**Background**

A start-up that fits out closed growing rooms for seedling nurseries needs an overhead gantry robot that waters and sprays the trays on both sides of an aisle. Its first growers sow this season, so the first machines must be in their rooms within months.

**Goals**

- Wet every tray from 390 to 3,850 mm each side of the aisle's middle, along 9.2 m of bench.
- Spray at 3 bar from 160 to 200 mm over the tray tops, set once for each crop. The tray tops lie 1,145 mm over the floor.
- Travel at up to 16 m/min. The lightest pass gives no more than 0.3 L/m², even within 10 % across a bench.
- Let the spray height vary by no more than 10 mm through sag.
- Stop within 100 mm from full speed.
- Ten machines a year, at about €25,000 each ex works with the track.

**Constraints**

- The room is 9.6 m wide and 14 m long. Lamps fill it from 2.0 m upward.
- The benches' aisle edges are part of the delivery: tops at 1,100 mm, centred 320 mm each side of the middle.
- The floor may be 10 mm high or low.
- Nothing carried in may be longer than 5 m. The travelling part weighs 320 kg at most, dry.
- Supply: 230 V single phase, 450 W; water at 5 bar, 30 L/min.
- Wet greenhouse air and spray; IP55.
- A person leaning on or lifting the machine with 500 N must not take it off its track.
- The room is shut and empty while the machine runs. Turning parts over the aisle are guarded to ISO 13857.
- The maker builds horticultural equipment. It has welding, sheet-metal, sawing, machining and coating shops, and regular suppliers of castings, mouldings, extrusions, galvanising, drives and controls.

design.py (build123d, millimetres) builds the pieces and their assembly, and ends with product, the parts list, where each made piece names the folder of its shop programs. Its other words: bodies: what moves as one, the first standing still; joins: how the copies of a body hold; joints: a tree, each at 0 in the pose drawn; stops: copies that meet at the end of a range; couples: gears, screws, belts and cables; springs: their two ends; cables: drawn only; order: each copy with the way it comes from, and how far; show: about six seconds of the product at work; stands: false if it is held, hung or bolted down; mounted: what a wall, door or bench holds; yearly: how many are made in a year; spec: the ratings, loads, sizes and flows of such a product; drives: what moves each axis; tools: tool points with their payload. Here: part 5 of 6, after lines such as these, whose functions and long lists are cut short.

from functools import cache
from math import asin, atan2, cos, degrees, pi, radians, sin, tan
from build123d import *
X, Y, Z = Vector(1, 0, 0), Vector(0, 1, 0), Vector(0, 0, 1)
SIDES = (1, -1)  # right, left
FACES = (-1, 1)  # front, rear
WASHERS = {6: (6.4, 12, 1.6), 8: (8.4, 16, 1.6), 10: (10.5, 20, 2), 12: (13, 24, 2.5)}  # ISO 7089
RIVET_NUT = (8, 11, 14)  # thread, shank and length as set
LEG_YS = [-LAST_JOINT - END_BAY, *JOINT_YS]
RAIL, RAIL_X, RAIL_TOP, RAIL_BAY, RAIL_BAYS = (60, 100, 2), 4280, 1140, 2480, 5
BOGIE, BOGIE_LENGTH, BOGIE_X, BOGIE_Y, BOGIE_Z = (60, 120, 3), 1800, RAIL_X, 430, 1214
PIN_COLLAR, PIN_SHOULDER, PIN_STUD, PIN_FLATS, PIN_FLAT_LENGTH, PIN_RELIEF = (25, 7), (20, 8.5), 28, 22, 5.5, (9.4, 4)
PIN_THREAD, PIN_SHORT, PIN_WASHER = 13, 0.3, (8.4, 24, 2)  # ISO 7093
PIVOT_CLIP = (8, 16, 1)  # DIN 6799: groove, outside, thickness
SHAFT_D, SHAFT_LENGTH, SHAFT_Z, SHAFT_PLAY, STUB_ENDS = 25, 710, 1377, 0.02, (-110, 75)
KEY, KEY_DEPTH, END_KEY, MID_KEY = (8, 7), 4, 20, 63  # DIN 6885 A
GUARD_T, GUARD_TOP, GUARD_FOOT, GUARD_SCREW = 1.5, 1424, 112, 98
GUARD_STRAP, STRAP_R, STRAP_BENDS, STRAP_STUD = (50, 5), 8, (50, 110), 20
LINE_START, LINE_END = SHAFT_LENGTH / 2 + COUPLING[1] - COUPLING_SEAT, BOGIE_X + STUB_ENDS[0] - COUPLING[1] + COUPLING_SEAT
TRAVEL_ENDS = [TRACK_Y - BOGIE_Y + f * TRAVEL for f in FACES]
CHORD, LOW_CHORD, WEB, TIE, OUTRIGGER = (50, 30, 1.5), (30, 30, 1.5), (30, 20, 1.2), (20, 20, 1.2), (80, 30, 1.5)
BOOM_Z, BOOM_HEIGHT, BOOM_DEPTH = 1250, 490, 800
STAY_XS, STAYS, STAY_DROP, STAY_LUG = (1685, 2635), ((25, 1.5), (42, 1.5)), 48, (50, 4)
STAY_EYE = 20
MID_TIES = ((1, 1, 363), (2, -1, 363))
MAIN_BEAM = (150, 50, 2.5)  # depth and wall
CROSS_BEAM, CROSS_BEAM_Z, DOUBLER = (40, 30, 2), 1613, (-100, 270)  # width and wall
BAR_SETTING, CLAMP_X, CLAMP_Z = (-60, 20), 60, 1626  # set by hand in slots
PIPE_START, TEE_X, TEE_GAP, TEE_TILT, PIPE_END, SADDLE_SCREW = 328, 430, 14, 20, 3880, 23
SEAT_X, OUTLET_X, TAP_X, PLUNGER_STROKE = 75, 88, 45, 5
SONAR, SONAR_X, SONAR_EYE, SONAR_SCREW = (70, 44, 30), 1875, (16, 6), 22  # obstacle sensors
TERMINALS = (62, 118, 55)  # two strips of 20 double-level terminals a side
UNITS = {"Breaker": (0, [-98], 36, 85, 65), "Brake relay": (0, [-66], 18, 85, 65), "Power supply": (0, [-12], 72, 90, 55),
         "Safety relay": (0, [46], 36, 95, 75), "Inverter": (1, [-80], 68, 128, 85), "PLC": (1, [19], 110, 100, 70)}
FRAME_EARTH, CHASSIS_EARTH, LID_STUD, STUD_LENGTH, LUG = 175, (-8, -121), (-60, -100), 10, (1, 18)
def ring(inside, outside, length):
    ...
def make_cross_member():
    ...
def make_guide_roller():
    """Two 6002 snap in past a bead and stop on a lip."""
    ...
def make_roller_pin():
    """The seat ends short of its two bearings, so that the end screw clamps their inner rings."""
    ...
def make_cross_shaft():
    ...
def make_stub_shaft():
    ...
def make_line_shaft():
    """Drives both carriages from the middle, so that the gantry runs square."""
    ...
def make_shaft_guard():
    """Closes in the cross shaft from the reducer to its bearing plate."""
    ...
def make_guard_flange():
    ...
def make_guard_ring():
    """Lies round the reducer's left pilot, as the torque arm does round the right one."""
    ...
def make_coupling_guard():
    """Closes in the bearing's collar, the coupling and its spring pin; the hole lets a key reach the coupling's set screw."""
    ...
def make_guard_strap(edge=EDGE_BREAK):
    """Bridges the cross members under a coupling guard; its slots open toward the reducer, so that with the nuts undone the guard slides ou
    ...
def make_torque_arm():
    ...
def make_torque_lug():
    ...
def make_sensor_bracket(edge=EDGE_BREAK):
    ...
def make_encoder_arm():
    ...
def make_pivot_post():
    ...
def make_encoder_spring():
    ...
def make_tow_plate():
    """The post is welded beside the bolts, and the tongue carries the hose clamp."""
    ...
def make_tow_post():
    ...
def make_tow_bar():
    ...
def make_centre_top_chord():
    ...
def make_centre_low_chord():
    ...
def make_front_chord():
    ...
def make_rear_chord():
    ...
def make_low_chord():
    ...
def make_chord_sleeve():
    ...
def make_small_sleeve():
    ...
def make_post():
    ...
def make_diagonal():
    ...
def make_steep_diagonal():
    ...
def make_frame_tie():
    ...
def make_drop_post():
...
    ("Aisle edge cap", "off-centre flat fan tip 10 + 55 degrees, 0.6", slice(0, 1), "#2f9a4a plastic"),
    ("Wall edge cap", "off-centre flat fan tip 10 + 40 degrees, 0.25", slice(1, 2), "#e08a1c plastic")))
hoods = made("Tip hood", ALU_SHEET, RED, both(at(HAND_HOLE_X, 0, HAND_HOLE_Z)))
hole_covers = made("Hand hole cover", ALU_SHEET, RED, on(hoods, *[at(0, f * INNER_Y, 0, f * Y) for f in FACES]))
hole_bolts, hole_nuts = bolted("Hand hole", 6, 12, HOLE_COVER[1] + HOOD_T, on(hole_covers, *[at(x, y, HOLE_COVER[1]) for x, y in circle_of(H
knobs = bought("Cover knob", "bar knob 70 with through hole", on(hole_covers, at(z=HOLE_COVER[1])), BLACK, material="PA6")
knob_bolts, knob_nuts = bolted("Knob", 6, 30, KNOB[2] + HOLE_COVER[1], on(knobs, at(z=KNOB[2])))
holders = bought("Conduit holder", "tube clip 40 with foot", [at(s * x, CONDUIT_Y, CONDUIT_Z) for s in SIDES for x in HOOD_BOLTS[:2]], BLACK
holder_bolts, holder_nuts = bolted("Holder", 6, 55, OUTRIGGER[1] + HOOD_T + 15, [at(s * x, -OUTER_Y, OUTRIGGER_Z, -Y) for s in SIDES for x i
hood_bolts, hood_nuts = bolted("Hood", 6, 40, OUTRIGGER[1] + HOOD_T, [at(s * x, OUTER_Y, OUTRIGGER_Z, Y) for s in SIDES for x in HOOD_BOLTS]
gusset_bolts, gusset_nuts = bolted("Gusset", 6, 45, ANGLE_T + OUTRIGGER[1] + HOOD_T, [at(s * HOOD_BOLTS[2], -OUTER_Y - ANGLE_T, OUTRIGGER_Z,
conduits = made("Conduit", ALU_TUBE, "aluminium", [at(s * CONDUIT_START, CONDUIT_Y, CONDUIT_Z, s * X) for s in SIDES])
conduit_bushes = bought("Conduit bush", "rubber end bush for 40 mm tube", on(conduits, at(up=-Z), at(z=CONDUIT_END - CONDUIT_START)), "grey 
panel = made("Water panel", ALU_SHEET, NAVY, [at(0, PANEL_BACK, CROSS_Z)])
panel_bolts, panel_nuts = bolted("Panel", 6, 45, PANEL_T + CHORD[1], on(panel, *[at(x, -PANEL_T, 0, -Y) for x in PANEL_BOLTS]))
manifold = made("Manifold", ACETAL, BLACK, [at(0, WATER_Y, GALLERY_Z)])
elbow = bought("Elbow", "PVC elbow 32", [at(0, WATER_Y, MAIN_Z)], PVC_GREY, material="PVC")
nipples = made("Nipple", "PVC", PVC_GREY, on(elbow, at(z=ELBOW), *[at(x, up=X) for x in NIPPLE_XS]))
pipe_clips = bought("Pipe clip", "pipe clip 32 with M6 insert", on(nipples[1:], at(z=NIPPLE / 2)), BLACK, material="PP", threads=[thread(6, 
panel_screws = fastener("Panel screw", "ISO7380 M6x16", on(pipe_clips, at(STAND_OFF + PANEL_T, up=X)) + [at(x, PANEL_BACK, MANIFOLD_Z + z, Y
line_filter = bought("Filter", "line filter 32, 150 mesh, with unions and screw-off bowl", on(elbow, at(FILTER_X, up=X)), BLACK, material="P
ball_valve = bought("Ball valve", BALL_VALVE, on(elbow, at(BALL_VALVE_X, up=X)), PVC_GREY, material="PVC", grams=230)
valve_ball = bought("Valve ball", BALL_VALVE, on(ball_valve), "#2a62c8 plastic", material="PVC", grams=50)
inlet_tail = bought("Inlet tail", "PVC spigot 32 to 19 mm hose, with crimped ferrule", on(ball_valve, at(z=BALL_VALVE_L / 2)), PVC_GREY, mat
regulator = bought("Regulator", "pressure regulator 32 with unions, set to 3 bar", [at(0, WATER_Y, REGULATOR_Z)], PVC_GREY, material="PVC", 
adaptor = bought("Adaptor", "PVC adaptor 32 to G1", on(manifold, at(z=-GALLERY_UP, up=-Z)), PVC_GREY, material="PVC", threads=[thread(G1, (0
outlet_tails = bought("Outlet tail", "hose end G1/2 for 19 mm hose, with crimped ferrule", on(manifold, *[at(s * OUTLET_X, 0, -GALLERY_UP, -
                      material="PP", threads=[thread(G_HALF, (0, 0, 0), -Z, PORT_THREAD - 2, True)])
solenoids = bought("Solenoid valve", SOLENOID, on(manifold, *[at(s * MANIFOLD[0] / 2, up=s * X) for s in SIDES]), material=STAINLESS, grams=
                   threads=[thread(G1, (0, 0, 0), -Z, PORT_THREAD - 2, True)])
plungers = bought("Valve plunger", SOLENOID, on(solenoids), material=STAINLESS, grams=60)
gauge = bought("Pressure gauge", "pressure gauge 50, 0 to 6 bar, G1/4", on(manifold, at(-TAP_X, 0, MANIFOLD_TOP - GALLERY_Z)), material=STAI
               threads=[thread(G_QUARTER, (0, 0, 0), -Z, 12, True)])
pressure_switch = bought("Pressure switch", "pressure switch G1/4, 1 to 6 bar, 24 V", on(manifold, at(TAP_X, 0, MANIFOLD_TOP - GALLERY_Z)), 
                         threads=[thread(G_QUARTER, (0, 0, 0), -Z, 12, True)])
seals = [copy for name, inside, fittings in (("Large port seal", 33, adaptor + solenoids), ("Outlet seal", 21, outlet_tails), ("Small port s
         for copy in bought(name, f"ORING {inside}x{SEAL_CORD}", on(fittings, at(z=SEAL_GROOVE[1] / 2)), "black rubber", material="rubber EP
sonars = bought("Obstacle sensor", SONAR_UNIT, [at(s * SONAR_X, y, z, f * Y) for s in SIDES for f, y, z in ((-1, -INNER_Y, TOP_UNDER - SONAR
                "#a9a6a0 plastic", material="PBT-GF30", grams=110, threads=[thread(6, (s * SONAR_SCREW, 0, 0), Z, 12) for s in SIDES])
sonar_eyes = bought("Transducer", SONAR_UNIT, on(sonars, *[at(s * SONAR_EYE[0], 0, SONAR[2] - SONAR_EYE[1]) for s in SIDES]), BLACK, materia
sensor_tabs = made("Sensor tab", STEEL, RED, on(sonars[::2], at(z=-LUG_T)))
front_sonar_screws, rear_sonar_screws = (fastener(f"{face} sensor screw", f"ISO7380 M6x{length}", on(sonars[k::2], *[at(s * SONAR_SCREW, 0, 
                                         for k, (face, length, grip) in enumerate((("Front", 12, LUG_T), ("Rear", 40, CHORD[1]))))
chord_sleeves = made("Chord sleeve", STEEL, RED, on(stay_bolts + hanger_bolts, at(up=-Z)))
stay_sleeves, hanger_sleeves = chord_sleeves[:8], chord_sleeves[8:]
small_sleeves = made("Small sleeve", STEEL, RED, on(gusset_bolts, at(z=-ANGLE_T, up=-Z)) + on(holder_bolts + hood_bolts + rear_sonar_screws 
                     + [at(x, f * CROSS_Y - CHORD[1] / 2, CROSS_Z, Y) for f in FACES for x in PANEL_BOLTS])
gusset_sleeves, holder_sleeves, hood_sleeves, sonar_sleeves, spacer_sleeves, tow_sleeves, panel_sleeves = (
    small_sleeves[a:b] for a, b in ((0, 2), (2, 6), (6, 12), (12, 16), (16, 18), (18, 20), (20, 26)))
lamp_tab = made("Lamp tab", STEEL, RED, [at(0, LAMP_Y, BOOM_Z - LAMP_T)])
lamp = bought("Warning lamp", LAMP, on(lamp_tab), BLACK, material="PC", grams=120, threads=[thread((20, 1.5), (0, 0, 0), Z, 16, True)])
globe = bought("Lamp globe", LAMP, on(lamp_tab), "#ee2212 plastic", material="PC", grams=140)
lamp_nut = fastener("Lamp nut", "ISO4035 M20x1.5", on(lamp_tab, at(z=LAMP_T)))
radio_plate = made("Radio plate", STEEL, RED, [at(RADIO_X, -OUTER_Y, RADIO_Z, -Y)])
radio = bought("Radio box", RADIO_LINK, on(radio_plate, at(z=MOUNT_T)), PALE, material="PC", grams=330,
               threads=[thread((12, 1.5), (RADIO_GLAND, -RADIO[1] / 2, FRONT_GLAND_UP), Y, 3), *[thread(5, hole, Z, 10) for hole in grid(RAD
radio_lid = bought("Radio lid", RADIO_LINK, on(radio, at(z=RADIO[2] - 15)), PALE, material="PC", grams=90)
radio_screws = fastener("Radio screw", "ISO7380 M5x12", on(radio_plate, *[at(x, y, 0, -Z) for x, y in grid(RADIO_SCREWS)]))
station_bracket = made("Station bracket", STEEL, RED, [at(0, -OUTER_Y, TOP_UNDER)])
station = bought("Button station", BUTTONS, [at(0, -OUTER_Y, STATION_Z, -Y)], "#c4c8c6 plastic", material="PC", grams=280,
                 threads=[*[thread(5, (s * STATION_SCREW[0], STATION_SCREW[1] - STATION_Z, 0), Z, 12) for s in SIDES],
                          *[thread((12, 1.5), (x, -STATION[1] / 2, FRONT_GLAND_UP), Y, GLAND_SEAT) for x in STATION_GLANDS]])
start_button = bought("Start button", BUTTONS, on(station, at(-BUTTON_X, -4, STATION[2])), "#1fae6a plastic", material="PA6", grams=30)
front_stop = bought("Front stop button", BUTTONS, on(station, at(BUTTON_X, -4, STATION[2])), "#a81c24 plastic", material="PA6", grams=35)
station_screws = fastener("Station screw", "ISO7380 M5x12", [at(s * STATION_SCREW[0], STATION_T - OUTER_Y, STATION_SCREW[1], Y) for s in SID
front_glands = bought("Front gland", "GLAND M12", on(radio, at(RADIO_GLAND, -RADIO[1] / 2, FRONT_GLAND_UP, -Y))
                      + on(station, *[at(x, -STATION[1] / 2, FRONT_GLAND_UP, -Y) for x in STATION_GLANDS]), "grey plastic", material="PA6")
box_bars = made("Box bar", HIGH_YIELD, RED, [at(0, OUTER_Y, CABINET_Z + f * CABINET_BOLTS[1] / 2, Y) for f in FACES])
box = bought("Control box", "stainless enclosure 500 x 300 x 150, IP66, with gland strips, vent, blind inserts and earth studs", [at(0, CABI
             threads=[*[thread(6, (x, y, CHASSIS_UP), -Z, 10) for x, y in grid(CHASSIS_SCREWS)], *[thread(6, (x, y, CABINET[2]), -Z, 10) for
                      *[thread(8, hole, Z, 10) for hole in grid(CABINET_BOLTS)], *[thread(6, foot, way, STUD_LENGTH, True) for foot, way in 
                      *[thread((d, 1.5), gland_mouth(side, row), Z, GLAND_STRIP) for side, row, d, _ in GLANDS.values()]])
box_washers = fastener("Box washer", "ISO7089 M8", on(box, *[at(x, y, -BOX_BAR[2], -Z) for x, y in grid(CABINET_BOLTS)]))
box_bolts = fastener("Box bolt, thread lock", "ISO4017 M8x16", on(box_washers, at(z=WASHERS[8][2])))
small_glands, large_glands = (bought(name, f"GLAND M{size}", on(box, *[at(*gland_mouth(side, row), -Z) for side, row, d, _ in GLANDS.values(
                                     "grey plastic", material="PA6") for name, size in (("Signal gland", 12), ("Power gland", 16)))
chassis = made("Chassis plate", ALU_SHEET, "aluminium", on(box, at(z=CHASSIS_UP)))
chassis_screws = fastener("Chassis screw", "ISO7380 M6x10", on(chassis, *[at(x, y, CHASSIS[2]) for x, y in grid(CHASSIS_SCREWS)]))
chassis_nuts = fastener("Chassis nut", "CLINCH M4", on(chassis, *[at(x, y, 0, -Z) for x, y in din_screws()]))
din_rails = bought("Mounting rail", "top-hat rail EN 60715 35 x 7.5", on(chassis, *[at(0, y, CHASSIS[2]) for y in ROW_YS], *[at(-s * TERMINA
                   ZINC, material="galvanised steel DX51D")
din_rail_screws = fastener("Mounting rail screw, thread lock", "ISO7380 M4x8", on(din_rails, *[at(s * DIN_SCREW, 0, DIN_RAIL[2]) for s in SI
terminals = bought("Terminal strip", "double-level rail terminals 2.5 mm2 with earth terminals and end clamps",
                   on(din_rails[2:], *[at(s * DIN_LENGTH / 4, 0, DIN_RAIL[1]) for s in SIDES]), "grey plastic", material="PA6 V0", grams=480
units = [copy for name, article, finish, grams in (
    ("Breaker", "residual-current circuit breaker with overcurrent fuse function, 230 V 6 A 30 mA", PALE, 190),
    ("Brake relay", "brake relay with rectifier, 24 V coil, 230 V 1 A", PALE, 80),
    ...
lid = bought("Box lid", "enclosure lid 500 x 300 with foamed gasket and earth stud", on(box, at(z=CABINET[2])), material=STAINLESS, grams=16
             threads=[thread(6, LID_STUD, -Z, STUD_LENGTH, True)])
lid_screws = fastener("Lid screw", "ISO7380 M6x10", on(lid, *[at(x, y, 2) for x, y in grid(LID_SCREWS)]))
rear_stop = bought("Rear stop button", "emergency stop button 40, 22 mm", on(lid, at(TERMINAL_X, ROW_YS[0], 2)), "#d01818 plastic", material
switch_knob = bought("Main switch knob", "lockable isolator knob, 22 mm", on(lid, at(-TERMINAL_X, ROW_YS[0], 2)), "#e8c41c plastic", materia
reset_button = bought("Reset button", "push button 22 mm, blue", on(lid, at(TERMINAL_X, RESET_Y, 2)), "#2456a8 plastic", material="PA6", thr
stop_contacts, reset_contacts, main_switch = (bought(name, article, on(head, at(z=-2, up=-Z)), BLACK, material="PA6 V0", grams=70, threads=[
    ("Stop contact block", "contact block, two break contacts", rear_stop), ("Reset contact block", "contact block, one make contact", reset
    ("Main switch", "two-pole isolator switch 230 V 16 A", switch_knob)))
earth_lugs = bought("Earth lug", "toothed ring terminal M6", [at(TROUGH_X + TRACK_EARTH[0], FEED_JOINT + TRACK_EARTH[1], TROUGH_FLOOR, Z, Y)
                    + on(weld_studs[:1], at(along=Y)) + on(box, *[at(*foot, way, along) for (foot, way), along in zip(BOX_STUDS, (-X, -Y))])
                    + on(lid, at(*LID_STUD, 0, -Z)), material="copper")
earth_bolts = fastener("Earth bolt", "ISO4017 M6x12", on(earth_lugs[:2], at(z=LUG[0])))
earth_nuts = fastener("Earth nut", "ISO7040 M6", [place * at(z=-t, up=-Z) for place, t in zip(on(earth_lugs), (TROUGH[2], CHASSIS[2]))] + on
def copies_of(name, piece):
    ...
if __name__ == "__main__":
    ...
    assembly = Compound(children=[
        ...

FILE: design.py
        *copies_of("Guide bolt, thread lock", hex_bolt(10, 20)),  # Guide bolt, thread lock
        *copies_of("Roller pin", make_roller_pin()),  # Roller pin
        *copies_of("Pin washer", ring(*WASHERS[12])),  # Pin washer
        *copies_of("Pin nut", lock_nut(12)),  # Pin nut
        *copies_of("Pin end washer", ring(*PIN_WASHER)),  # Pin end washer
        *copies_of("Pin end screw, thread lock", button_screw(8, 12)),  # Pin end screw, thread lock
        *copies_of("Guide roller", make_guide_roller()),  # Guide roller
        *copies_of("Bearing inner ring", make_inner_ring()),  # Bearing inner ring
        *copies_of("Bearing outer ring", make_outer_ring()),  # Bearing outer ring
        *copies_of("Cross shaft", make_cross_shaft()),  # Cross shaft
        *copies_of("Stub shaft", make_stub_shaft()),  # Stub shaft
        *copies_of("Line shaft", make_line_shaft()),  # Line shaft
        *copies_of("Shaft coupling", make_coupling()),  # Shaft coupling
        *copies_of("Shaft pin", make_shaft_pin()),  # Shaft pin
        *copies_of("Reducer key", key(MID_KEY)),  # Reducer key
        *copies_of("Hub key", key(END_KEY)),  # Hub key
        *copies_of("Drive sprocket", make_drive_sprocket()),  # Drive sprocket
        *copies_of("Roller chain", make_chain()),  # Roller chain
        *copies_of("Bearing housing", make_bearing_housing()),  # Bearing housing
        *copies_of("Bearing insert", make_bearing_insert()),  # Bearing insert
        *copies_of("Bearing bolt", hex_bolt(10, 35)),  # Bearing bolt
        *copies_of("Bearing nut", lock_nut(10)),  # Bearing nut
        *copies_of("Set screw", make_set_screw()),  # Set screw
        *copies_of("Reducer case", make_reducer_case()),  # Reducer case
        *copies_of("Worm wheel", make_worm_wheel()),  # Worm wheel
        *copies_of("Worm", make_worm()),  # Worm
        *copies_of("Motor stator", make_motor_stator()),  # Motor stator
        *copies_of("Motor rotor", make_motor_rotor()),  # Motor rotor
        *copies_of("Motor brake", make_motor_brake()),  # Motor brake
        *copies_of("Fan cowl", make_fan_cowl()),  # Fan cowl
        *copies_of("Torque lug", make_torque_lug()),  # Torque lug
        *copies_of("Torque arm", make_torque_arm()),  # Torque arm
        *copies_of("Torque bush", make_torque_bush()),  # Torque bush
        *copies_of("Torque bolt", hex_bolt(8, 30)),  # Torque bolt
        *copies_of("Torque nut", lock_nut(8)),  # Torque nut
        *copies_of("Shaft guard", make_shaft_guard()),  # Shaft guard
        *copies_of("Guard flange", make_guard_flange()),  # Guard flange
        *copies_of("Guard ring", make_guard_ring()),  # Guard ring
        *copies_of("Torque arm screw, thread lock", cap_screw(8, 16)),  # Torque arm screw, thread lock
        *copies_of("Guard ring screw, thread lock", cap_screw(8, 16)),  # Guard ring screw, thread lock
        *copies_of("Coupling guard", make_coupling_guard()),  # Coupling guard
        *copies_of("Guard strap", make_guard_strap()),  # Guard strap
        *copies_of("Strap stud", plain_rod(8, STRAP_STUD)),  # Strap stud
        *copies_of("Strap washer", ring(*PIN_WASHER)),  # Strap washer
        *copies_of("Strap nut", lock_nut(8)),  # Strap nut
        *copies_of("Sensor bracket", make_sensor_bracket()),  # Sensor bracket
        *copies_of("Limit and home sensor", make_sensor()),  # Limit and home sensor
        *copies_of("Sensor nut", thin_nut(12, 18)),  # Sensor nut
        *copies_of("Pivot post", make_pivot_post()),  # Pivot post
        *copies_of("Pivot screw, thread lock", button_screw(6, 12)),  # Pivot screw, thread lock
        *copies_of("Encoder arm", make_encoder_arm()),  # Encoder arm
        *copies_of("Pivot clip", e_clip(*PIVOT_CLIP)),  # Pivot clip
        *copies_of("Encoder", make_encoder()),  # Encoder
        *copies_of("Measuring wheel", make_measuring_wheel()),  # Measuring wheel
        *copies_of("Measuring tread", make_measuring_tread()),  # Measuring tread
        *copies_of("Encoder screw", cap_screw(4, 16)),  # Encoder screw
        *copies_of("Encoder spring", make_encoder_spring()),  # Encoder spring
        *copies_of("Spring washer", ring(*WASHERS[6])),  # Spring washer
        *copies_of("Spring screw", cap_screw(6, 70)),  # Spring screw
        *copies_of("Spring lock nut", thin_nut(6, 10)),  # Spring lock nut
        *copies_of("Tow plate", make_tow_plate()),  # Tow plate
        *copies_of("Tow post", make_tow_post()),  # Tow post
        *copies_of("Tow bar", make_tow_bar()),  # Tow bar
        *copies_of("Feed clamp", make_feed_clamp()),  # Feed clamp
        *copies_of("Feed clamp bolt, thread lock", hex_bolt(6, 55)),  # Feed clamp bolt, thread lock
        *copies_of("Tow plate bolt, thread lock", hex_bolt(10, 35)),  # Tow plate bolt, thread lock
        *copies_of("Bracket bolt, thread lock", hex_bolt(10, 30)),  # Bracket bolt, thread lock
        *copies_of("Centre low chord", make_centre_low_chord()),  # Centre low chord
        *copies_of("Centre top chord", make_centre_top_chord()),  # Centre top chord
        *copies_of("Low chord", make_low_chord()),  # Low chord
        *copies_of("Front chord", make_front_chord()),  # Front chord
        *copies_of("Rear chord", make_rear_chord()),  # Rear chord
        *copies_of("Post", make_post()),  # Post
        *copies_of("Diagonal", make_diagonal()),  # Diagonal
        *copies_of("Steep diagonal", make_steep_diagonal()),  # Steep diagonal
        *copies_of("Frame tie", make_frame_tie()),  # Frame tie
        *copies_of("Cross member", make_cross_member()),  # Cross member
        *copies_of("Mid tie", make_mid_tie()),  # Mid tie
        *copies_of("Plan brace", make_plan_brace()),  # Plan brace
        *copies_of("Outrigger", make_outrigger()),  # Outrigger
        *copies_of("Drop post", make_drop_post()),  # Drop post
        *copies_of("Centre foot", make_centre_foot()),  # Centre foot
        *copies_of("Rear foot", make_rear_foot()),  # Rear foot
        *copies_of("Foot toe", make_foot_toe()),  # Foot toe
        *copies_of("Toe plug", tube_plug(WEB)),  # Toe plug
        *copies_of("Parking foot", make_parking_foot()),  # Parking foot
        *copies_of("Vent plug", make_vent_plug()),  # Vent plug
        *copies_of("Wing flange", make_wing_flange()),  # Wing flange
        *copies_of("Flange bolt", hex_bolt(8, 30)),  # Flange bolt
        *copies_of("Flange nut", lock_nut(8)),  # Flange nut
        *copies_of("Frame foot", make_frame_foot()),  # Frame foot
        *copies_of("Frame washer", ring(*WASHERS[10])),  # Frame washer
        *copies_of("Frame bolt", hex_bolt(10, 30)),  # Frame bolt
        *copies_of("Frame nut", lock_nut(10)),  # Frame nut
        *copies_of("Chord plug", tube_plug(CHORD)),  # Chord plug
        *copies_of("Low chord plug", tube_plug(LOW_CHORD)),  # Low chord plug
        *copies_of("Outrigger plug", tube_plug(OUTRIGGER)),  # Outrigger plug
        *copies_of("Stay lug", make_stay_lug()),  # Stay lug
        *copies_of("Inner stay", make_inner_stay()),  # Inner stay
        *copies_of("Outer stay", make_outer_stay()),  # Outer stay
        *copies_of("Stay plug", hole_plug(STAY_EYE, STAY_LUG[1], rim=1.5, head=1)),  # Stay plug
        *copies_of("Stay bolt", hex_bolt(8, 45)),  # Stay bolt
        *copies_of("Stay nut", lock_nut(8)),  # Stay nut
        *copies_of("Chord label", make_chord_label()),  # Chord label
        *copies_of("Corner label", make_corner_label()),  # Corner label
        *copies_of("Cable clip", make_cable_clip()),  # Cable clip
        *copies_of("Weld stud", plain_rod(6, STUD_LENGTH)),  # Weld stud
        *copies_of("Splash shield", make_splash_shield()),  # Splash shield
        *copies_of("Shield nut", lock_nut(6)),  # Shield nut
        *copies_of("Hose clip", make_hose_clip()),  # Hose clip
        *copies_of("Main beam", make_main_beam()),  # Main beam
        *copies_of("Main beam plug", tube_plug(MAIN_BEAM)),  # Main beam plug
        *copies_of("Node plate", make_node_plate()),  # Node plate
        *copies_of("Splice plate", make_splice_plate()),  # Splice plate
        *copies_of("Post shoe", make_post_shoe()),  # Post shoe
        *copies_of("Post collar", make_post_collar()),  # Post collar
        *copies_of("Right gusset", make_right_gusset()),  # Right gusset
        *copies_of("Left gusset", make_left_gusset()),  # Left gusset
        *copies_of("Main beam rivet nut", ring(*RIVET_NUT)),  # Main beam rivet nut
        *copies_of("Main beam washer", ring(*WASHERS[8])),  # Main beam washer
        *copies_of("Main beam bolt, thread lock", hex_bolt(8, 20)),  # Main beam bolt, thread lock
        *copies_of("Front plate", make_front_plate()),  # Front plate
        *copies_of("Plate lug", make_plate_lug()),  # Plate lug
        *copies_of("Short spacer", make_short_spacer()),  # Short spacer
        *copies_of("Long spacer", make_long_spacer()),  # Long spacer
        *copies_of("Short spacer bolt", hex_bolt(6, 40)),  # Short spacer bolt
        *copies_of("Long spacer bolt", hex_bolt(6, 16)),  # Long spacer bolt
        *copies_of("Front plate screw", button_screw(6, 16)),  # Front plate screw
        *copies_of("Hanger bracket", make_hanger_bracket()),  # Hanger bracket
        *copies_of("Wide hanger bracket", make_wide_hanger_bracket()),  # Wide hanger bracket
        *copies_of("Rear hanger", make_rear_hanger()),  # Rear hanger
        *copies_of("Hanger bolt", hex_bolt(8, 45)),  # Hanger bolt
        *copies_of("Hanger nut", lock_nut(8)),  # Hanger nut
        *copies_of("Cross beam", make_cross_beam()),  # Cross beam
        *copies_of("Hanger shelf", make_hanger_shelf()),  # Hanger shelf
        *copies_of("Cross beam rivet nut", ring(*RIVET_NUT)),  # Cross beam rivet nut
        *copies_of("Cross beam washer", ring(*WASHERS[8])),  # Cross beam washer
        *copies_of("Cross beam bolt, thread lock", hex_bolt(8, 20)),  # Cross beam bolt, thread lock
        *copies_of("Doubler", make_doubler()),  # Doubler
        *copies_of("Doubler plug", tube_plug(CROSS_BEAM)),  # Doubler plug
        *copies_of("Slider", make_slider()),  # Slider
        *copies_of("Clamp washer", ring(*PIN_WASHER)),  # Clamp washer
        *copies_of("Clamp stud", make_clamp_stud()),  # Clamp stud
        *copies_of("Clamp nut", lock_nut(8)),  # Clamp nut
        *copies_of("Lift beam", make_lift_beam()),  # Lift beam
        *copies_of("Nozzle bar", make_nozzle_bar()),  # Nozzle bar
        *copies_of("Nozzle hanger", make_nozzle_hanger()),  # Nozzle hanger
        *copies_of("Ear screw", make_ear_screw()),  # Ear screw
        *copies_of("Spray pipe", make_spray_pipe()),  # Spray pipe
        *copies_of("Edge pipe", make_edge_pipe()),  # Edge pipe
        *copies_of("Feed tee", make_feed_tee()),  # Feed tee
        *copies_of("Flush cap", make_flush_cap()),  # Flush cap
        *copies_of("Grommet", make_grommet()),  # Grommet
        *copies_of("Nozzle body", make_nozzle_body()),  # Nozzle body
        *copies_of("Nozzle clamp", make_nozzle_clamp()),  # Nozzle clamp
        *copies_of("Saddle screw", cap_screw(4, 16)),  # Saddle screw
        *copies_of("Nozzle cap", make_nozzle_cap()),  # Nozzle cap
        *copies_of("Aisle edge cap", make_nozzle_cap()),  # Aisle edge cap
        *copies_of("Wall edge cap", make_nozzle_cap()),  # Wall edge cap
        *copies_of("Tip hood", make_tip_hood()),  # Tip hood
        *copies_of("Hand hole cover", make_hand_hole_cover()),  # Hand hole cover
        *copies_of("Hand hole bolt", hex_bolt(6, 12)),  # Hand hole bolt
        *copies_of("Hand hole nut", lock_nut(6)),  # Hand hole nut
        *copies_of("Cover knob", make_cover_knob()),  # Cover knob
        *copies_of("Knob bolt", hex_bolt(6, 30)),  # Knob bolt
        *copies_of("Knob nut", lock_nut(6)),  # Knob nut
        *copies_of("Conduit holder", make_conduit_holder()),  # Conduit holder
        *copies_of("Holder bolt", hex_bolt(6, 55)),  # Holder bolt
        *copies_of("Holder nut", lock_nut(6)),  # Holder nut
        *copies_of("Hood bolt", hex_bolt(6, 40)),  # Hood bolt
        *copies_of("Hood nut", lock_nut(6)),  # Hood nut
        *copies_of("Gusset bolt", hex_bolt(6, 45)),  # Gusset bolt
        *copies_of("Gusset nut", lock_nut(6)),  # Gusset nut
        *copies_of("Conduit", make_conduit()),  # Conduit
        *copies_of("Conduit bush", make_conduit_bush()),  # Conduit bush
        *copies_of("Water panel", make_water_panel()),  # Water panel
        *copies_of("Panel bolt", hex_bolt(6, 45)),  # Panel bolt
        *copies_of("Panel nut", lock_nut(6)),  # Panel nut
        *copies_of("Manifold", make_manifold()),  # Manifold
        *copies_of("Elbow", make_elbow()),  # Elbow
        *copies_of("Nipple", make_nipple()),  # Nipple
        *copies_of("Pipe clip", make_pipe_clip()),  # Pipe clip
        *copies_of("Panel screw", button_screw(6, 16)),  # Panel screw
        *copies_of("Filter", make_filter()),  # Filter
        *copies_of("Ball valve", make_ball_valve()),  # Ball valve
        *copies_of("Valve ball", make_valve_ball()),  # Valve ball
        *copies_of("Inlet tail", make_inlet_tail()),  # Inlet tail
        *copies_of("Regulator", make_regulator()),  # Regulator
        *copies_of("Adaptor", make_adaptor()),  # Adaptor
        *copies_of("Outlet tail", make_outlet_tail()),  # Outlet tail
        *copies_of("Solenoid valve", make_solenoid_valve()),  # Solenoid valve
        *copies_of("Valve plunger", make_plunger()),  # Valve plunger
        *copies_of("Pressure gauge", make_gauge()),  # Pressure gauge
        *copies_of("Pressure switch", make_pressure_switch()),  # Pressure switch
        *copies_of("Large port seal", o_ring(33)),  # Large port seal
        *copies_of("Outlet seal", o_ring(21)),  # Outlet seal
        *copies_of("Small port seal", o_ring(13)),  # Small port seal
        *copies_of("Obstacle sensor", make_obstacle_sensor()),  # Obstacle sensor
        *copies_of("Transducer", plain_rod(SONAR_EYE[0], SONAR_EYE[1] - 1)),  # Transducer
        *copies_of("Sensor tab", make_sensor_tab()),  # Sensor tab
        *copies_of("Front sensor screw", button_screw(6, 12)),  # Front sensor screw
        *copies_of("Rear sensor screw", button_screw(6, 40)),  # Rear sensor screw
        *copies_of("Chord sleeve", make_chord_sleeve()),  # Chord sleeve
        *copies_of("Small sleeve", make_small_sleeve()),  # Small sleeve
        *copies_of("Lamp tab", make_lamp_tab()),  # Lamp tab
        *copies_of("Warning lamp", make_warning_lamp()),  # Warning lamp
        *copies_of("Lamp globe", make_lamp_globe()),  # Lamp globe
        *copies_of("Lamp nut", thin_nut(20, 30)),  # Lamp nut
        *copies_of("Radio plate", make_radio_plate()),  # Radio plate
        *copies_of("Radio box", make_radio_box()),  # Radio box
        *copies_of("Radio lid", make_radio_lid()),  # Radio lid
        *copies_of("Radio screw", button_screw(5, 12)),  # Radio screw
        *copies_of("Station bracket", make_station_bracket()),  # Station bracket
        *copies_of("Button station", make_button_station()),  # Button station
        *copies_of("Start button", button(24, 14, 40)),  # Start button
        *copies_of("Front stop button", button(30, 22, 40)),  # Front stop button
        *copies_of("Station screw", button_screw(5, 12)),  # Station screw
        *copies_of("Front gland", gland(12, 15, 22, 6.5)),  # Front gland
        *copies_of("Box bar", make_box_bar()),  # Box bar
        *copies_of("Control box", make_control_box()),  # Control box
        *copies_of("Box washer", ring(*WASHERS[8])),  # Box washer
        *copies_of("Box bolt, thread lock", hex_bolt(8, 16)),  # Box bolt, thread lock
        *copies_of("Signal gland", gland(12, 15, 22, 6.5)),  # Signal gland
        *copies_of("Power gland", gland(16, 19, 25, 10.5)),  # Power gland
        *copies_of("Chassis plate", make_chassis_plate()),  # Chassis plate
        *copies_of("Chassis screw", button_screw(6, 10)),  # Chassis screw
        *copies_of("Chassis nut", clinch_nut(4)),  # Chassis nut
        *copies_of("Mounting rail", make_mounting_rail()),  # Mounting rail
        *copies_of("Mounting rail screw, thread lock", button_screw(4, 8)),  # Mounting rail screw, thread lock
        *copies_of("Terminal strip", rail_unit(TERMINALS[1], TERMINALS[0], TERMINALS[2])),  # Terminal strip
        *copies_of("Breaker", rail_unit(*UNITS["Breaker"][2:])),  # Breaker
        *copies_of("Brake relay", rail_unit(*UNITS["Brake relay"][2:])),  # Brake relay
        *copies_of("Power supply", rail_unit(*UNITS["Power supply"][2:])),  # Power supply
        *copies_of("Safety relay", rail_unit(*UNITS["Safety relay"][2:])),  # Safety relay
        *copies_of("Inverter", rail_unit(*UNITS["Inverter"][2:])),  # Inverter
        *copies_of("PLC", rail_unit(*UNITS["PLC"][2:])),  # PLC
        *copies_of("Box lid", make_box_lid()),  # Box lid
        *copies_of("Lid screw", button_screw(6, 10)),  # Lid screw
        *copies_of("Rear stop button", button(40, 30, 14)),  # Rear stop button
        *copies_of("Main switch knob", make_main_switch_knob()),  # Main switch knob
        *copies_of("Reset button", button(24, 14, 14)),  # Reset button
        *copies_of("Stop contact block", make_contact_block()),  # Stop contact block
        *copies_of("Reset contact block", make_contact_block()),  # Reset contact block
        *copies_of("Main switch", make_contact_block()),  # Main switch
        *copies_of("Earth lug", make_earth_lug()),  # Earth lug
        *copies_of("Earth bolt", hex_bolt(6, 12)),  # Earth bolt
        *copies_of("Earth nut", lock_nut(6)),  # Earth nut
    ])


# ---------------------------------------------------------------- Bodies and joints

SIDE_NAMES = ("right", "left")
WHEEL_NAMES = ("right front wheel", "right rear wheel", "left rear wheel", "left front wheel")
IDLER_NAMES = [f"idler {k + 1}" for k in range(4)]
ROLLER_NAMES = [f"{kind} roller {k + 1}" for kind in ("side", "anti-lift") for k in range(4)]
RIGHT_RAIL, LEFT_RAIL = (share(rails, k)[RAIL_BAYS // 2] for k in (0, 1))
rollers = dict(zip(IDLER_NAMES + ROLLER_NAMES, idlers + guide_rollers))
bar_parts = (sliders, lift_beams, nozzle_bars, hangers, ear_screws, grommets, spray_pipes, edge_pipes, feed_tees, flush_caps,
             nozzles, nozzle_clamps, saddle_screws, nozzle_caps, aisle_caps, wall_caps)

BODIES = {
    "track": [f"{name}-{k + 1}" for name in TRACK_PIECES for k in range(len(PLACES[name]))]
    + chain_brackets[:1] + anchor_bolts + anchor_nuts + earth_lugs[:1] + earth_bolts[:1] + earth_nuts[:1],
    "boom": [],
    **{f"{side} spray bar": [copy for part in bar_parts for copy in share(part, k)] for k, side in enumerate(SIDE_NAMES)},
    **{name: [copy for part in (hubs, tyres, wheel_sprockets, sprocket_screws, outer_rings[:8]) for copy in share(part, k, 4)] for k, name in enumerate(WHEEL_NAMES)},
    **{name: [roller, *share(outer_rings[8:], k, len(rollers))] for k, (name, roller) in enumerate(rollers.items())},
    "cross shaft": shaft + line_shafts + stub_shafts + couplings + shaft_pins + mid_key + end_keys + drive_sprockets + inserts + set_screws + worm_wheel,
    "motor rotor": rotor + worm,
    "encoder arm": encoder_arm + encoder + encoder_screws,
    "measuring wheel": measuring_wheel + measuring_tread,
    "ball valve": valve_ball,
    **{f"{side} valve": [plunger] for side, plunger in zip(SIDE_NAMES, plungers)},
}
TAKEN = {copy for body in BODIES.values() for copy in body}
BODIES["boom"] = [copy for name, places in PLACES.items() for k in range(len(places)) if (copy := f"{name}-{k + 1}") not in TAKEN]


def hinge(body, copy, carrier="boom", way=Z, **more):
    return {"name": body, "type": "hinge", "on": carrier, "moves": body, "at": list(point(copy, 0, 0, 0)), "axis": list(heading(copy, way)), **more}


JOINTS = [
    {"name": "travel", "type": "slide", "on": "track", "moves": "boom", "at": [0, 0, RAIL_TOP], "axis": [0, 1, 0], "range": TRAVEL_ENDS},
    # Each bar is set to the crop by hand, and six nuts clamp its sliders to the hanger brackets
    *[{"name": f"{side} spray height", "type": "slide", "on": "boom", "moves": f"{side} spray bar", "at": list(point(sliders[3 * k + 1], 0, 0, 0)), "axis": [0, 0, 1],
       "range": list(BAR_SETTING), "holds_by": [sliders[3 * k + 1], wide_brackets[k]]} for k, side in enumerate(SIDE_NAMES)],
    *[hinge(name, hub) for name, hub in zip(WHEEL_NAMES, hubs)],
    *[hinge(name, roller) for name, roller in rollers.items()],
    hinge("cross shaft", shaft[0]),
    hinge("motor rotor", rotor[0]),
    # The arm also swings 2 degrees inward when the carriage runs wide of the rail
    hinge("encoder arm", pivot_post[0], range=[0, 2]),
    hinge("measuring wheel", measuring_wheel[0], "encoder arm"),
    hinge("ball valve", valve_ball[0], way=Y, range=[0, 90], holds_by=valve_ball + ball_valve),
    # Drawn open, without bleed, pilot and spring; the coil holds each plunger up, and the spring and the water behind its piston shut it
    *[hinge(f"{side} valve", plunger, type="slide", range=[-PLUNGER_STROKE, 0], holds_by="load") for side, plunger in zip(SIDE_NAMES, plungers)],
]
STOPS = [
    *[{"joint": "travel", "at": end, "between": [bogie_caps[k], buffers[k]]} for k, end in enumerate(TRAVEL_ENDS)],
    *[{"joint": f"{side} spray height", "at": end, "between": [sliders[3 * k], clamp_studs[6 * k]]} for k, side in enumerate(SIDE_NAMES) for end in BAR_SETTING],
    *[{"joint": f"{side} valve", "at": end, "between": [plungers[k], seat]} for k, side in enumerate(SIDE_NAMES) for end, seat in ((0, solenoids[k]), (-PLUNGER_STROKE, manifold[0]))],
]
COUPLES = [
    {"follows": WHEEL_NAMES[0], "drive": "travel", "between": [tyres[0], RIGHT_RAIL], "friction": True},
    {"follows": "cross shaft", "drive": WHEEL_NAMES[0], "between": [drive_sprockets[0], wheel_sprockets[0]], "belt": chains[0]},
    *[{"follows": WHEEL_NAMES[k], "drive": "cross shaft", "between": [wheel_sprockets[k], drive_sprockets[k // 2]], "belt": chains[k // 2]} for k in (1, 2, 3)],
    *[{"follows": IDLER_NAMES[k], "drive": "cross shaft", "between": [idlers[k], drive_sprockets[k // 2]], "belt": chains[k // 2], "crossed": True} for k in range(4)],
    {"follows": "motor rotor", "drive": "cross shaft", "ratio": 30, "between": worm + worm_wheel, "unit": True},
    {"follows": "measuring wheel", "drive": "travel", "between": [measuring_tread[0], LEFT_RAIL], "friction": True},
]


# ---------------------------------------------------------------- Joins


def joined(how, copies, *carriers):
    """Each copy to its own share of each list of carriers."""
    return [[copy, group[k * len(group) // len(copies)], how] for group in carriers for k, copy in enumerate(copies)]


TRACK_WELDS = [
    *joined("weld", head_plates + rail_seats, legs + rail_legs), *joined("weld", rail_struts, [leg for leg, _ in STRUTTED]),
    *joined("weld", foot_plates[len(legs):], leg_braces + rail_legs + rail_struts),
    *joined("weld", leg_sleeves, legs[1::len(LEG_YS)] + [leg for leg, _ in BRACED]),
    *joined("weld", trough_arms, share(rail_legs, 0)), *joined("weld", risers, riser_arms),
    *joined("weld", bay_cleats, beams), *joined("weld", end_cleats, end_beams),
    *joined("weld", rail_nuts, rails), *joined("weld", rail_end_plates, rails), *joined("weld", stop_posts, end_rails), *joined("weld", flags, end_rails[2:]),
]
JOINS = [
    # MAG fillet welds in steel
    *TRACK_WELDS, *joined("weld", bench_feet[:len(legs)], legs, leg_sockets), *[join for k in (0, 1) for join in joined("weld", bogie_pads[k], [bogies[k]])],
    *joined("weld", guard_nuts, bogies), *joined("weld", bearing_plates[2:], bogies), *joined("weld", bogie_feet, bogies), *joined("weld", tow_post, tow_plate, tow_bar),
    *joined("weld", cross_ties, centre_lows[:1], centre_lows[1:], cross_members[:1], cross_members[1:], bearing_plates[:2]),
    *joined("weld", torque_lug + centre_feet, cross_members[:1]), *joined("weld", toes, centre_feet), *joined("weld", rear_feet, centre_lows[1:]),
    *joined("weld", centre_posts, centre_lows, centre_tops), *joined("weld", centre_diagonals, centre_lows, centre_tops),
    *joined("weld", centre_ties, centre_tops[:1], centre_tops[1:]), *joined("weld", centre_flanges, 2 * (centre_lows + centre_tops)),
    *joined("weld", plate_lugs, centre_posts[:2]), *joined("weld", radio_plate, centre_posts[1:2]),
    *joined("weld", box_bars, centre_posts[2:3], centre_posts[3:]), *joined("weld", lamp_tab, centre_lows[:1]), *joined("weld", station_bracket, centre_tops[:1]),
    *joined("weld", diagonals, low_chords, top_chords), *joined("weld", end_posts, low_chords, top_chords, outriggers),
    *joined("weld", splice_plate, centre_lows[:1]), *joined("weld", centre_diagonals[:2], splice_plate),
    *joined("weld", node_plates, low_chords[::2]), *joined("weld", share(diagonals, 0, 4) + share(diagonals, 2, 4), node_plates),
    *joined("weld", shoes, end_posts[::2]), *joined("weld", collars, end_posts[::2], shoes), *joined("weld", gussets, outriggers[::2]), *joined("weld", sensor_tabs, front_chords),
    *joined("weld", wing_flanges, low_chords[:2] + top_chords[:2] + low_chords[2:] + top_chords[2:]),
    *joined("weld", drop_posts, outriggers, post_feet), *joined("weld", end_low_ties, low_chords[::2], low_chords[1::2], tip_feet),
    *joined("weld", plan_braces, front_chords, rear_chords), *joined("weld", end_top_ties, front_chords, rear_chords),
    *joined("weld", middle_posts, end_low_ties, end_top_ties), *joined("weld", end_diagonals, end_low_ties, end_top_ties),
    *joined("weld", mid_ties, *[[share(diagonals, 2 * k + face, 4)[2 * node - (d > 0)] for k in (0, 1) for node, d, _ in MID_TIES] for face in (0, 1)]),
    *joined("weld", stay_sleeves[::2], front_chords), *joined("weld", stay_sleeves[1::2], rear_chords), *joined("weld", sonar_sleeves, rear_chords),
    *[join for k, chords in enumerate((front_chords, front_chords, rear_chords)) for join in joined("weld", hanger_sleeves[k::3], chords)],
    *joined("weld", holder_sleeves, outriggers[::2]), *joined("weld", gusset_sleeves, outriggers[::2]), *joined("weld", hood_sleeves, outriggers[1::2]),
    *joined("weld", spacer_sleeves, centre_lows[:1]), *joined("weld", panel_sleeves, cross_members), *joined("weld", tow_sleeves, tow_bar),
    *joined("weld", weld_studs[:1], box_bars[:1]), *joined("weld", hose_studs, low_chords[1:2]),
    *joined("weld", diagonal_studs, [share(diagonals, k, 4)[0] for k in (1, 3)]), *joined("weld", strap_studs, cross_members + cross_members[::-1]),
    # TIG fillet welds in aluminium
    *joined("weld", stay_lugs, stays), *joined("weld", sliders, lift_beams, nozzle_bars), *joined("weld", shelves[::2], front_hangers), *joined("weld", shelves[1::2], rear_hangers),
    *joined("weld", doublers, cross_beams[1::3]), *joined("weld", trough_walls, troughs), *joined("weld", shaft_guards + coupling_guards, guard_flanges + guard_straps),
    # Bearings, pins, bonded tyres, plugs and grommets; the clinch nuts are pressed in until the sheet flows into their groove
    *joined("press", inner_rings, axles + pins), *joined("press", outer_rings[:16], hubs + idlers), *joined("snap", outer_rings[16:], guide_rollers),
    *joined("press", shaft_pins, couplings, line_shafts), *joined("glue", tyres + measuring_tread, hubs + measuring_wheel),
    *joined("snap", beam_plugs, [tube for k in (0, 1) for tube in (end_beams[k], *share(beams, k))]), *joined("snap", stay_plugs, stay_lugs),
    *joined("press", chord_plugs[:8], top_chords + centre_feet + tip_feet), *joined("press", chord_plugs[8:12], cross_members), *joined("press", chord_plugs[12:], rear_feet), *joined("press", toe_plugs, toes),
    *joined("press", cleat_plugs + post_plugs, cleats + stop_posts), *joined("press", vent_plugs, [tube for tube, _ in VENTED]),
    *joined("crimp", main_nuts, main_beams), *joined("crimp", shelf_nuts, cross_beams), *joined("press", main_plugs, main_beams), *joined("press", doubler_plugs, doublers),
    *joined("press", cap_nuts, bogie_caps), *joined("press", chassis_nuts, chassis), *joined("press", clamp_studs, front_hangers),
    *joined("press", low_plugs, low_chords + 2 * tow_post + tow_bar), *joined("press", outrigger_plugs, outriggers),
    *joined("press", grommets, spray_pipes), *joined("press", conduit_bushes, conduits),
    # Solvent cement in PVC
    *joined("glue", spray_pipes, feed_tees, flush_caps[1::2]), *joined("glue", edge_pipes, feed_tees, flush_caps[::2]),
    *joined("glue", nipples, regulator + elbow + line_filter, elbow + line_filter + ball_valve), *joined("glue", adaptor + inlet_tail, regulator + ball_valve),
    # Self-adhesive parts
    *joined("glue", labels + corner_labels, 2 * front_chords), *joined("glue", cable_clips, 2 * cross_members + centre_ties + plan_braces),
    # Bought clips and saddles; the clips are drawn shut, without their slit
    *[[nozzle, (spray_pipes if n else edge_pipes)[k], "clamp"] for k in (0, 1) for n, nozzle in enumerate(share(nozzles, k))],
    *joined("clamp", holders, conduits), *joined("clamp", pipe_clips, nipples[1:]),
    *joined("snap", terminals, din_rails[2:]), *joined("snap", units, [din_rails[UNITS[unit.rpartition("-")[0]][0]] for unit in units]),
]


# ---------------------------------------------------------------- Order of assembly


def put(copies, way=Z, travel=100):
    return [{"put": list(copies), "from": [round(v, 6) for v in way], "travel": travel}]


def fit(copies, travel=30, way=Z):
    """Copies that each come along an axis of their own."""
    ways = {}
    for copy in copies:
        ways.setdefault(tuple(round(v, 6) for v in heading(copy, way)), []).append(copy)
    return [step for direction, same in ways.items() for step in put(same, direction, travel)]


def singly(copies, travel=30, together=1):
    """Copies that each come from a side of their own before they are fitted."""
    return [step for k in range(0, len(copies), together) for step in fit(copies[k:k + together], travel)]


def by_way(copies, *moves):
    return [{"put": list(copies), "path": [list(move) for move in moves]}]


def built(name, steps, *moves):
    """A group that is put together aside and brought in by these moves, from its place outward."""
    return [{"group": name, "steps": steps}] + (by_way([f"@{name}"], *moves) if len(moves) > 1 else put([f"@{name}"], moves[0].normalized(), moves[0].length))


def welded_on(carrier):
    """The steps that weld a leg, beam or rail's fittings on it."""
    steps = []
    for copy in [copy for copy, other, _ in TRACK_WELDS if other == carrier]:
        if copy in rail_nuts:
            steps += by_way([copy], 10 * Z, 100 * FACES[rail_nuts.index(copy) % 2] * Y)
        else:
            steps += fit([copy], 60, -Z if copy in foot_plates + rail_struts + flags else Z) + welded_on(copy)
    return steps

def track_steps():
    steps = put(levellers) + [step for k, leg in enumerate(legs) for step in built(
        f"bench leg {k + 1}", put([leg]) + built(f"bench foot {k + 1}", put([bench_feet[k]]) + put([leg_sockets[k]]), -100 * Z) + welded_on(leg), 100 * Z)]
    steps += [step for k, brace in enumerate(leg_braces) for step in built(f"bench brace {k + 1}", put([brace]) + welded_on(brace), 100 * Z)]
    steps += singly(leveller_nuts[:2 * len(bench_feet)], 40, 2 * len(legs)) + put(leg_struts) + fit(leveller_nuts[-2:], 40)
    steps += fit(strut_bolts + brace_bolts, 85) + fit(strut_nuts + brace_nuts)
    for k, tube in enumerate(beams + end_beams):
        steps += built(f"bench beam {k + 1}", put([tube]) + put([copy for copy, other, _ in TRACK_WELDS if other == tube]), 100 * Z)
    for k, s in enumerate(SIDES):
        steps += by_way(share(beam_nuts, k), 19 * Z, -60 * s * X)
    steps += fit(beam_bolts) + fit(beam_plugs + cleat_plugs)
    steps += [step for k, leg in enumerate(rail_legs) for step in built(f"rail leg {k + 1}", put([leg]) + welded_on(leg), 100 * Z)] + singly(leveller_nuts[2 * len(bench_feet):-2], 40, 2)
    steps += [step for k, tube in enumerate(rails) for step in built(f"rail {k + 1}", put([tube]) + welded_on(tube), 120 * Z if tube in share(rails, 0) else -120 * X)]
    steps += [step for k, trough in enumerate(troughs) for step in built(f"trough {k + 1}", put([trough]) + fit(share(trough_walls, k, RAIL_BAYS), way=X), 100 * Z)]
    return (steps + fit(rail_bolts) + fit(buffers) + by_way(buffer_nuts[::2], -27 * Y, 70 * Z) + by_way(buffer_nuts[1::2], 27 * Y, 70 * Z)
            + fit(post_plugs) + fit(riser_bolts + trough_bolts, 65)
            + by_way(riser_nuts + trough_nuts, -12 * Z, 100 * X) + put(water_inlet + supply_plug + chain_brackets[:1] + earth_lugs[:1], Z, 170)
            + fit(inlet_nut + plug_nut + anchor_bolts + earth_bolts[:1], 40) + fit(anchor_nuts + earth_nuts[:1]))


def bearing_steps(k):
    return [fit([inner_rings[2 * k + n], outer_rings[2 * k + n]]) for n in (0, 1)]


def axle_steps(k, name, drum):
    """A wheel or idler on its axle goes in at the end of the bogie."""
    first, second = bearing_steps(k)
    steps = drum + first + fit([axles[k]], 60, -Z) + second + fit(share(axle_spacers, k, 8)) + fit(share(axle_shims, k, 8))
    way = Y if point(axles[k], 0, 0, 0).Y > 0 else -Y
    return built(f"{name} set", steps, BOGIE_LENGTH * way) + fit(share(axle_washers, k, 8), 10) + fit(share(axle_screws, k, 8))


def shaft_bearings(k):
    """The steps before and after a shaft is lowered into its plates."""
    before = fit(share(housings, k, 3) + share(inserts, k, 3), 100) + fit(share(insert_screws, k, 3), 15)
    return before, fit(share(housing_bolts, k, 3), 40 if k else 65) + fit(share(housing_nuts, k, 3))


def carriage_steps(k):
    s, side, (bearings, bolts) = SIDES[k], SIDE_NAMES[k], shaft_bearings(k + 1)
    steps = put([bogies[k]]) + fit(bogie_pads[k] + share(bearing_plates, k + 1, 3) + share(bogie_feet, k), 40)
    for nut, f in zip(share(guard_nuts, k), FACES):
        steps += by_way([nut], -20 * Z, -f * s * GUARD_SCREW * Y, 200 * Z)
    steps += put([wear_strips[k]], Y, BOGIE_LENGTH) + fit(share(strip_bolts, k)) + fit(share(strip_nuts, k), 280)
    for n in (2 * k, 2 * k + 1):
        wheel = put([hubs[n]]) + fit([tyres[n]]) + fit([wheel_sprockets[n]], way=-Z) + fit(share(sprocket_screws, n, 4))
        steps += axle_steps(4 + n, IDLER_NAMES[n], put([idlers[n]])) + axle_steps(n, WHEEL_NAMES[n], wheel)
    stub = put([stub_shafts[k]]) + put([sprocket_keys[k]]) + fit([drive_sprockets[k]], 100) + fit([hub_screws[k]], 20) + bearings + put([stub_keys[k]])
    steps += built(f"{side} stub shaft set", stub, 100 * Z) + bolts + [{"put": [chains[k]], "in_place": "threaded"}] + put([guards[k]], Z, 160)
    for n in (2 * k, 2 * k + 1):
        steps += built(f"bogie end {n + 1}", put([bogie_caps[n]]) + fit(share(cap_nuts, n, 4), 10), 40 * heading(bogie_caps[n], Y))
    return steps + fit(share(guard_screws, k) + share(cap_screws, k))


def guide_steps():
    steps = []
    for k, plate in enumerate(guide_plates):
        first, second = bearing_steps(8 + k)
        roller = put([guide_rollers[k]]) + first + second + fit([pins[k]], way=-Z) + fit([end_washers[k]]) + fit([end_screws[k]])
        mounted = put([plate]) + built(f"{ROLLER_NAMES[k]} set", roller, heading(pins[k]) * (PIN_STUD + 5)) + fit([pin_washers[k]]) + fit([pin_nuts[k]])
        steps += built(f"guide {k + 1}", mounted, heading(plate, X) * 60)
    arm = put(encoder_arm) + fit(encoder + measuring_wheel, 60, -X) + fit(encoder_screws + measuring_tread)
    pivot = put(pivot_post) + built("measuring arm", arm, 30 * Z) + fit(pivot_clip, way=-X)
    screw = put(spring_screw) + fit(spring_washer, 75, -Z) + fit(spring, 75, -Z)
    sensing = (put(sensor_bracket) + fit(sensors) + fit(sensor_nuts) + built("arm on its pivot", pivot, -90 * X) + fit(pivot_screw)
               + put(spring_nut) + built("spring on its screw", screw, -80 * X))
    towing = (put(tow_plate) + put(tow_post, X) + fit(tow_bar) + fit(tow_sleeves + low_plugs[4:] + feed_clamp, 40) + put(chain_brackets[1:], -Z)
              + fit(tow_bolts + feed_clamp_bolt, 60) + fit(tow_nuts))
    return (steps + fit(pad_spacers) + built("sensor set", sensing, -60 * X) + built("tow arm", towing, 5 * X, 20 * Z, 120 * X)
            + fit(guide_bolts + bracket_bolts + tow_plate_bolts, 40))


def water_steps():
    train = (put(manifold) + fit(seals) + fit(adaptor + outlet_tails + gauge + pressure_switch) + fit(solenoids + plungers, 60)
             + put(regulator, -Z) + put(nipples[:1], -Z) + put(elbow, -Z)
             + [step for part in (nipples[1:2], pipe_clips[:1], line_filter, nipples[2:], pipe_clips[1:], ball_valve + valve_ball, inlet_tail) for step in put(part, X)])
    return built("water group", train + put(panel, Y) + fit(panel_screws), -5 * Y, 150 * Z, -100 * X, 400 * Z) + fit(panel_bolts, 50) + fit(panel_nuts, 15)


def plugged(*tubes):
    return fit([plug for plug, (tube, _) in zip(vent_plugs, VENTED) if tube in tubes], 6)


def guard_steps(name, tubes, feet):
    """Each tube is welded on its foot, and goes over its end of the cross shaft."""
    return [step for s, side, tube, foot in zip(SIDES, SIDE_NAMES, tubes, feet)
            for step in built(f"{side} {name}", put([foot]) + put([tube], heading(foot)), SHAFT_LENGTH / 2 * s * X)]


def centre_steps():
    lattices = [put([centre_lows[k]]) + put(share(centre_posts, k) + share(centre_diagonals, k)) + put([centre_tops[k]]) for k in (0, 1)]
    frame = (lattices[0] + put(centre_ties + cross_ties, Y) + built("rear centre lattice", lattices[1], 100 * Y) + put(cross_members) + fit(bearing_plates[:2] + centre_feet + rear_feet)
             + fit(toes) + put(torque_lug) + put(centre_flanges[:4], X) + put(centre_flanges[4:], -X) + put(plate_lugs + box_bars, Y) + put(radio_plate + splice_plate, -Y)
             + put(lamp_tab + station_bracket, -Z, 30) + fit(spacer_sleeves + panel_sleeves + weld_studs[:1] + strap_studs, 40)
             + plugged(*centre_posts, *centre_diagonals, *centre_ties, *cross_ties) + fit(chord_plugs[4:6] + chord_plugs[8:] + cable_clips[:6])
             + fit(toe_plugs[1::2]) + [step for plug, s in zip(toe_plugs[::2], SIDES) for step in by_way([plug], 16 * Z, 100 * s * X)]
             + fit(station + start_button + front_stop) + fit(station_screws) + fit(short_spacers + long_spacers) + fit(spacer_bolts + lug_bolts, 45))
    bearings, bolts = shaft_bearings(0)
    drive = (put(shaft) + put(mid_key) + put(reducer + worm_wheel + worm + stator + rotor + brake + cowl, X, 440)
             + built("torque arm", put(torque_arm) + fit(torque_bush), 350 * X) + fit(guard_ring, SHAFT_LENGTH / 2)
             + guard_steps("shaft guard", shaft_guards, guard_flanges) + fit(arm_screws + ring_screws) + bearings + put(cross_keys))
    return (frame + built("travel drive", drive, 110 * Z, 800 * X) + bolts + fit(torque_bolt, 35) + fit(torque_nut)
            + guard_steps("coupling guard", coupling_guards, guard_straps) + fit(strap_washers) + fit(strap_nuts))


def box_steps():
    case = put(box) + fit(small_glands + large_glands + earth_lugs[3:5]) + fit(earth_nuts[3:5])
    return fit(earth_lugs[2:3]) + fit(earth_nuts[2:3]) + built("box with glands", case, 160 * Y) + fit(box_washers) + singly(box_bolts, 70)

def control_steps():
    gear = put(chassis) + fit(chassis_nuts + din_rails + earth_lugs[1:2]) + fit(din_rail_screws + earth_bolts[1:]) + fit(units + terminals + earth_nuts[1:2])
    door = put(lid) + fit(rear_stop + reset_button + switch_knob + earth_lugs[5:]) + fit(stop_contacts + reset_contacts + main_switch + earth_nuts[5:])
    return built("control gear", gear, 160 * Y) + fit(chassis_screws) + built("lid with switches", door, 80 * Y) + fit(lid_screws)


def spray_bar_steps(k):
    s = SIDES[k]
    return (put([nozzle_bars[k]]) + put(share(sliders, k), Y) + put([lift_beams[k]], -Y) + put(share(hangers, k), -Z)
            + fit(share(ear_screws, k) + share(grommets, k)) + put([spray_pipes[k]], s * X, PIPE_END) + put([feed_tees[k]], -s * X) + put([edge_pipes[k]], -s * X)
            + fit(share(flush_caps, k)))


def wing_steps(k):
    s, side = SIDES[k], SIDE_NAMES[k]

    def own(*parts):
        return [copy for part in parts for copy in share(part, k)]

    steps = (put(own(low_chords)[:1]) + put(own(end_low_ties), Y) + put(own(low_chords)[1:], Y)
             + put(own(diagonals, end_posts, middle_posts, end_diagonals)) + put(own(mid_ties)) + put(own(top_chords)) + put(own(end_top_ties, plan_braces))
             + put(own(wing_flanges), -s * X) + fit(own(outriggers, tip_feet)) + put(own(drop_posts), -Z) + put(own(post_feet), -Z)
             + fit(own(stay_sleeves, hanger_sleeves, sonar_sleeves, gusset_sleeves, holder_sleeves, hood_sleeves), 40, -Z)
             + put(own(node_plates, shoes, gussets), -Y) + put(own(collars), -Y) + put(own(sensor_tabs), Y, 30)
             + fit(own(chord_plugs[:4], chord_plugs[6:8], low_plugs[:4], outrigger_plugs, cable_clips[6:]))
             + plugged(*own(diagonals, end_posts, middle_posts, drop_posts, end_diagonals, mid_ties, plan_braces, end_low_ties, end_top_ties)))
    steps += fit(own(diagonal_studs)) + put(own(shields), Y, 20) + fit(own(shield_nuts), 50)
    if s > 0:
        steps += fit(hose_studs) + put(hose_clips, -Y, 30)
    steps += fit(own(sonars, sonar_eyes), 40) + fit(own(front_sonar_screws, rear_sonar_screws), 45)
    for n in (2 * k, 2 * k + 1):
        steps += built(f"stay {n + 1}", put([stays[n]]) + fit(share(stay_lugs, n, 4), way=-Z), 120 * Z) + fit(share(stay_plugs, n, 4))
    stations = range(3 * k, 3 * k + 3)
    for n in stations:
        steps += (built(f"front hanger {n + 1}", put([front_hangers[n]]) + put([shelves[2 * n]], Y) + put(share(clamp_studs, n, 6), -Y), 3 * Y, 180 * Z)
                  + built(f"rear hanger {n + 1}", put([rear_hangers[n]]) + put([shelves[2 * n + 1]], -Y), -180 * Z))
    steps += (fit(own(stay_bolts, hanger_bolts), 50) + fit(own(stay_nuts, hanger_nuts), 15)
              + built(f"{side} spray line", spray_bar_steps(k), 50 * Y, -58 * Z, -s * PIPE_END * X) + fit(own(clamp_washers), 20) + fit(own(clamp_nuts)))
    for n in stations:
        doubled = put(own(doublers)) + fit(own(doubler_plugs)) if n % 3 == 1 else []
        steps += built(f"cross beam {n + 1}", put([cross_beams[n]]) + doubled + put(share(shelf_nuts, n, 6), -Z), -250 * s * X, BOOM_DEPTH * Y)
    return (steps + fit(own(shelf_washers), 10) + fit(own(shelf_bolts)) + by_way(own(nozzle_clamps), 13 * Z, 60 * Y) + by_way(own(nozzles), -30 * Z, 20 * Y, -200 * Z)
            + fit(own(saddle_screws)) + fit(own(nozzle_caps, aisle_caps, wall_caps), way=-Z))


def side_steps(k):
    """A wing, its line shaft and its carriage go on the centre frame one after another."""
    s, side = SIDES[k], SIDE_NAMES[k]
    line = put([line_shafts[k]]) + fit(share(couplings, k), 60, -Z) + fit(share(shaft_pins, k), 50)
    return (built(f"{side} wing", wing_steps(k), 200 * s * X) + fit(share(flange_bolts, k)) + fit(share(flange_nuts, k), 15)
            + built(f"{side} line shaft set", line, LINE_END * s * X) + built(f"{side} carriage", carriage_steps(k), 200 * s * X)
            + fit(share(frame_washers, k)) + fit(share(frame_bolts, k), 35) + fit(share(frame_nuts, k), 20) + fit(share(coupling_screws, k), 25))


def tip_steps():
    steps = put(hoods, Z, 450) + fit(holder_bolts + hood_bolts + gusset_bolts, 60) + put(holders, Y, 40) + fit(holder_nuts + hood_nuts + gusset_nuts)
    steps += fit(conduits, 600) + fit(conduit_bushes)
    for k, cover in enumerate(hole_covers):
        steps += built(f"hand hole lid {k + 1}", put([cover]) + fit([knobs[k]]) + fit([knob_bolts[k]], 35) + fit([knob_nuts[k]]), 60 * heading(cover))
    return steps + fit(hole_bolts) + fit(hole_nuts)


def front_steps():
    steps = [step for k, side in enumerate(SIDE_NAMES) for step in built(
        f"{side} main beam", put([main_beams[k]]) + fit(share(main_nuts, k), way=-Z) + fit([main_plugs[k]]), -200 * Y)] + fit(main_washers, 10) + fit(main_bolts)
    return (steps + put(lamp + globe, -Z) + by_way(lamp_nut, 18 * Z, -60 * Y) + fit(radio + radio_lid) + by_way(radio_screws, 120 * Y, 200 * X, 200 * Z) + fit(front_glands)
            + put(front_plate, -Y) + fit(plate_screws + labels + corner_labels))


# The gantry is put together on its parking feet, and lifted onto the rails
ORDER = [
    *track_steps(), *built("gantry", centre_steps() + water_steps() + box_steps() + side_steps(0) + side_steps(1), 200 * Z),
    *guide_steps(), *tip_steps(), *control_steps(), *front_steps(),
]
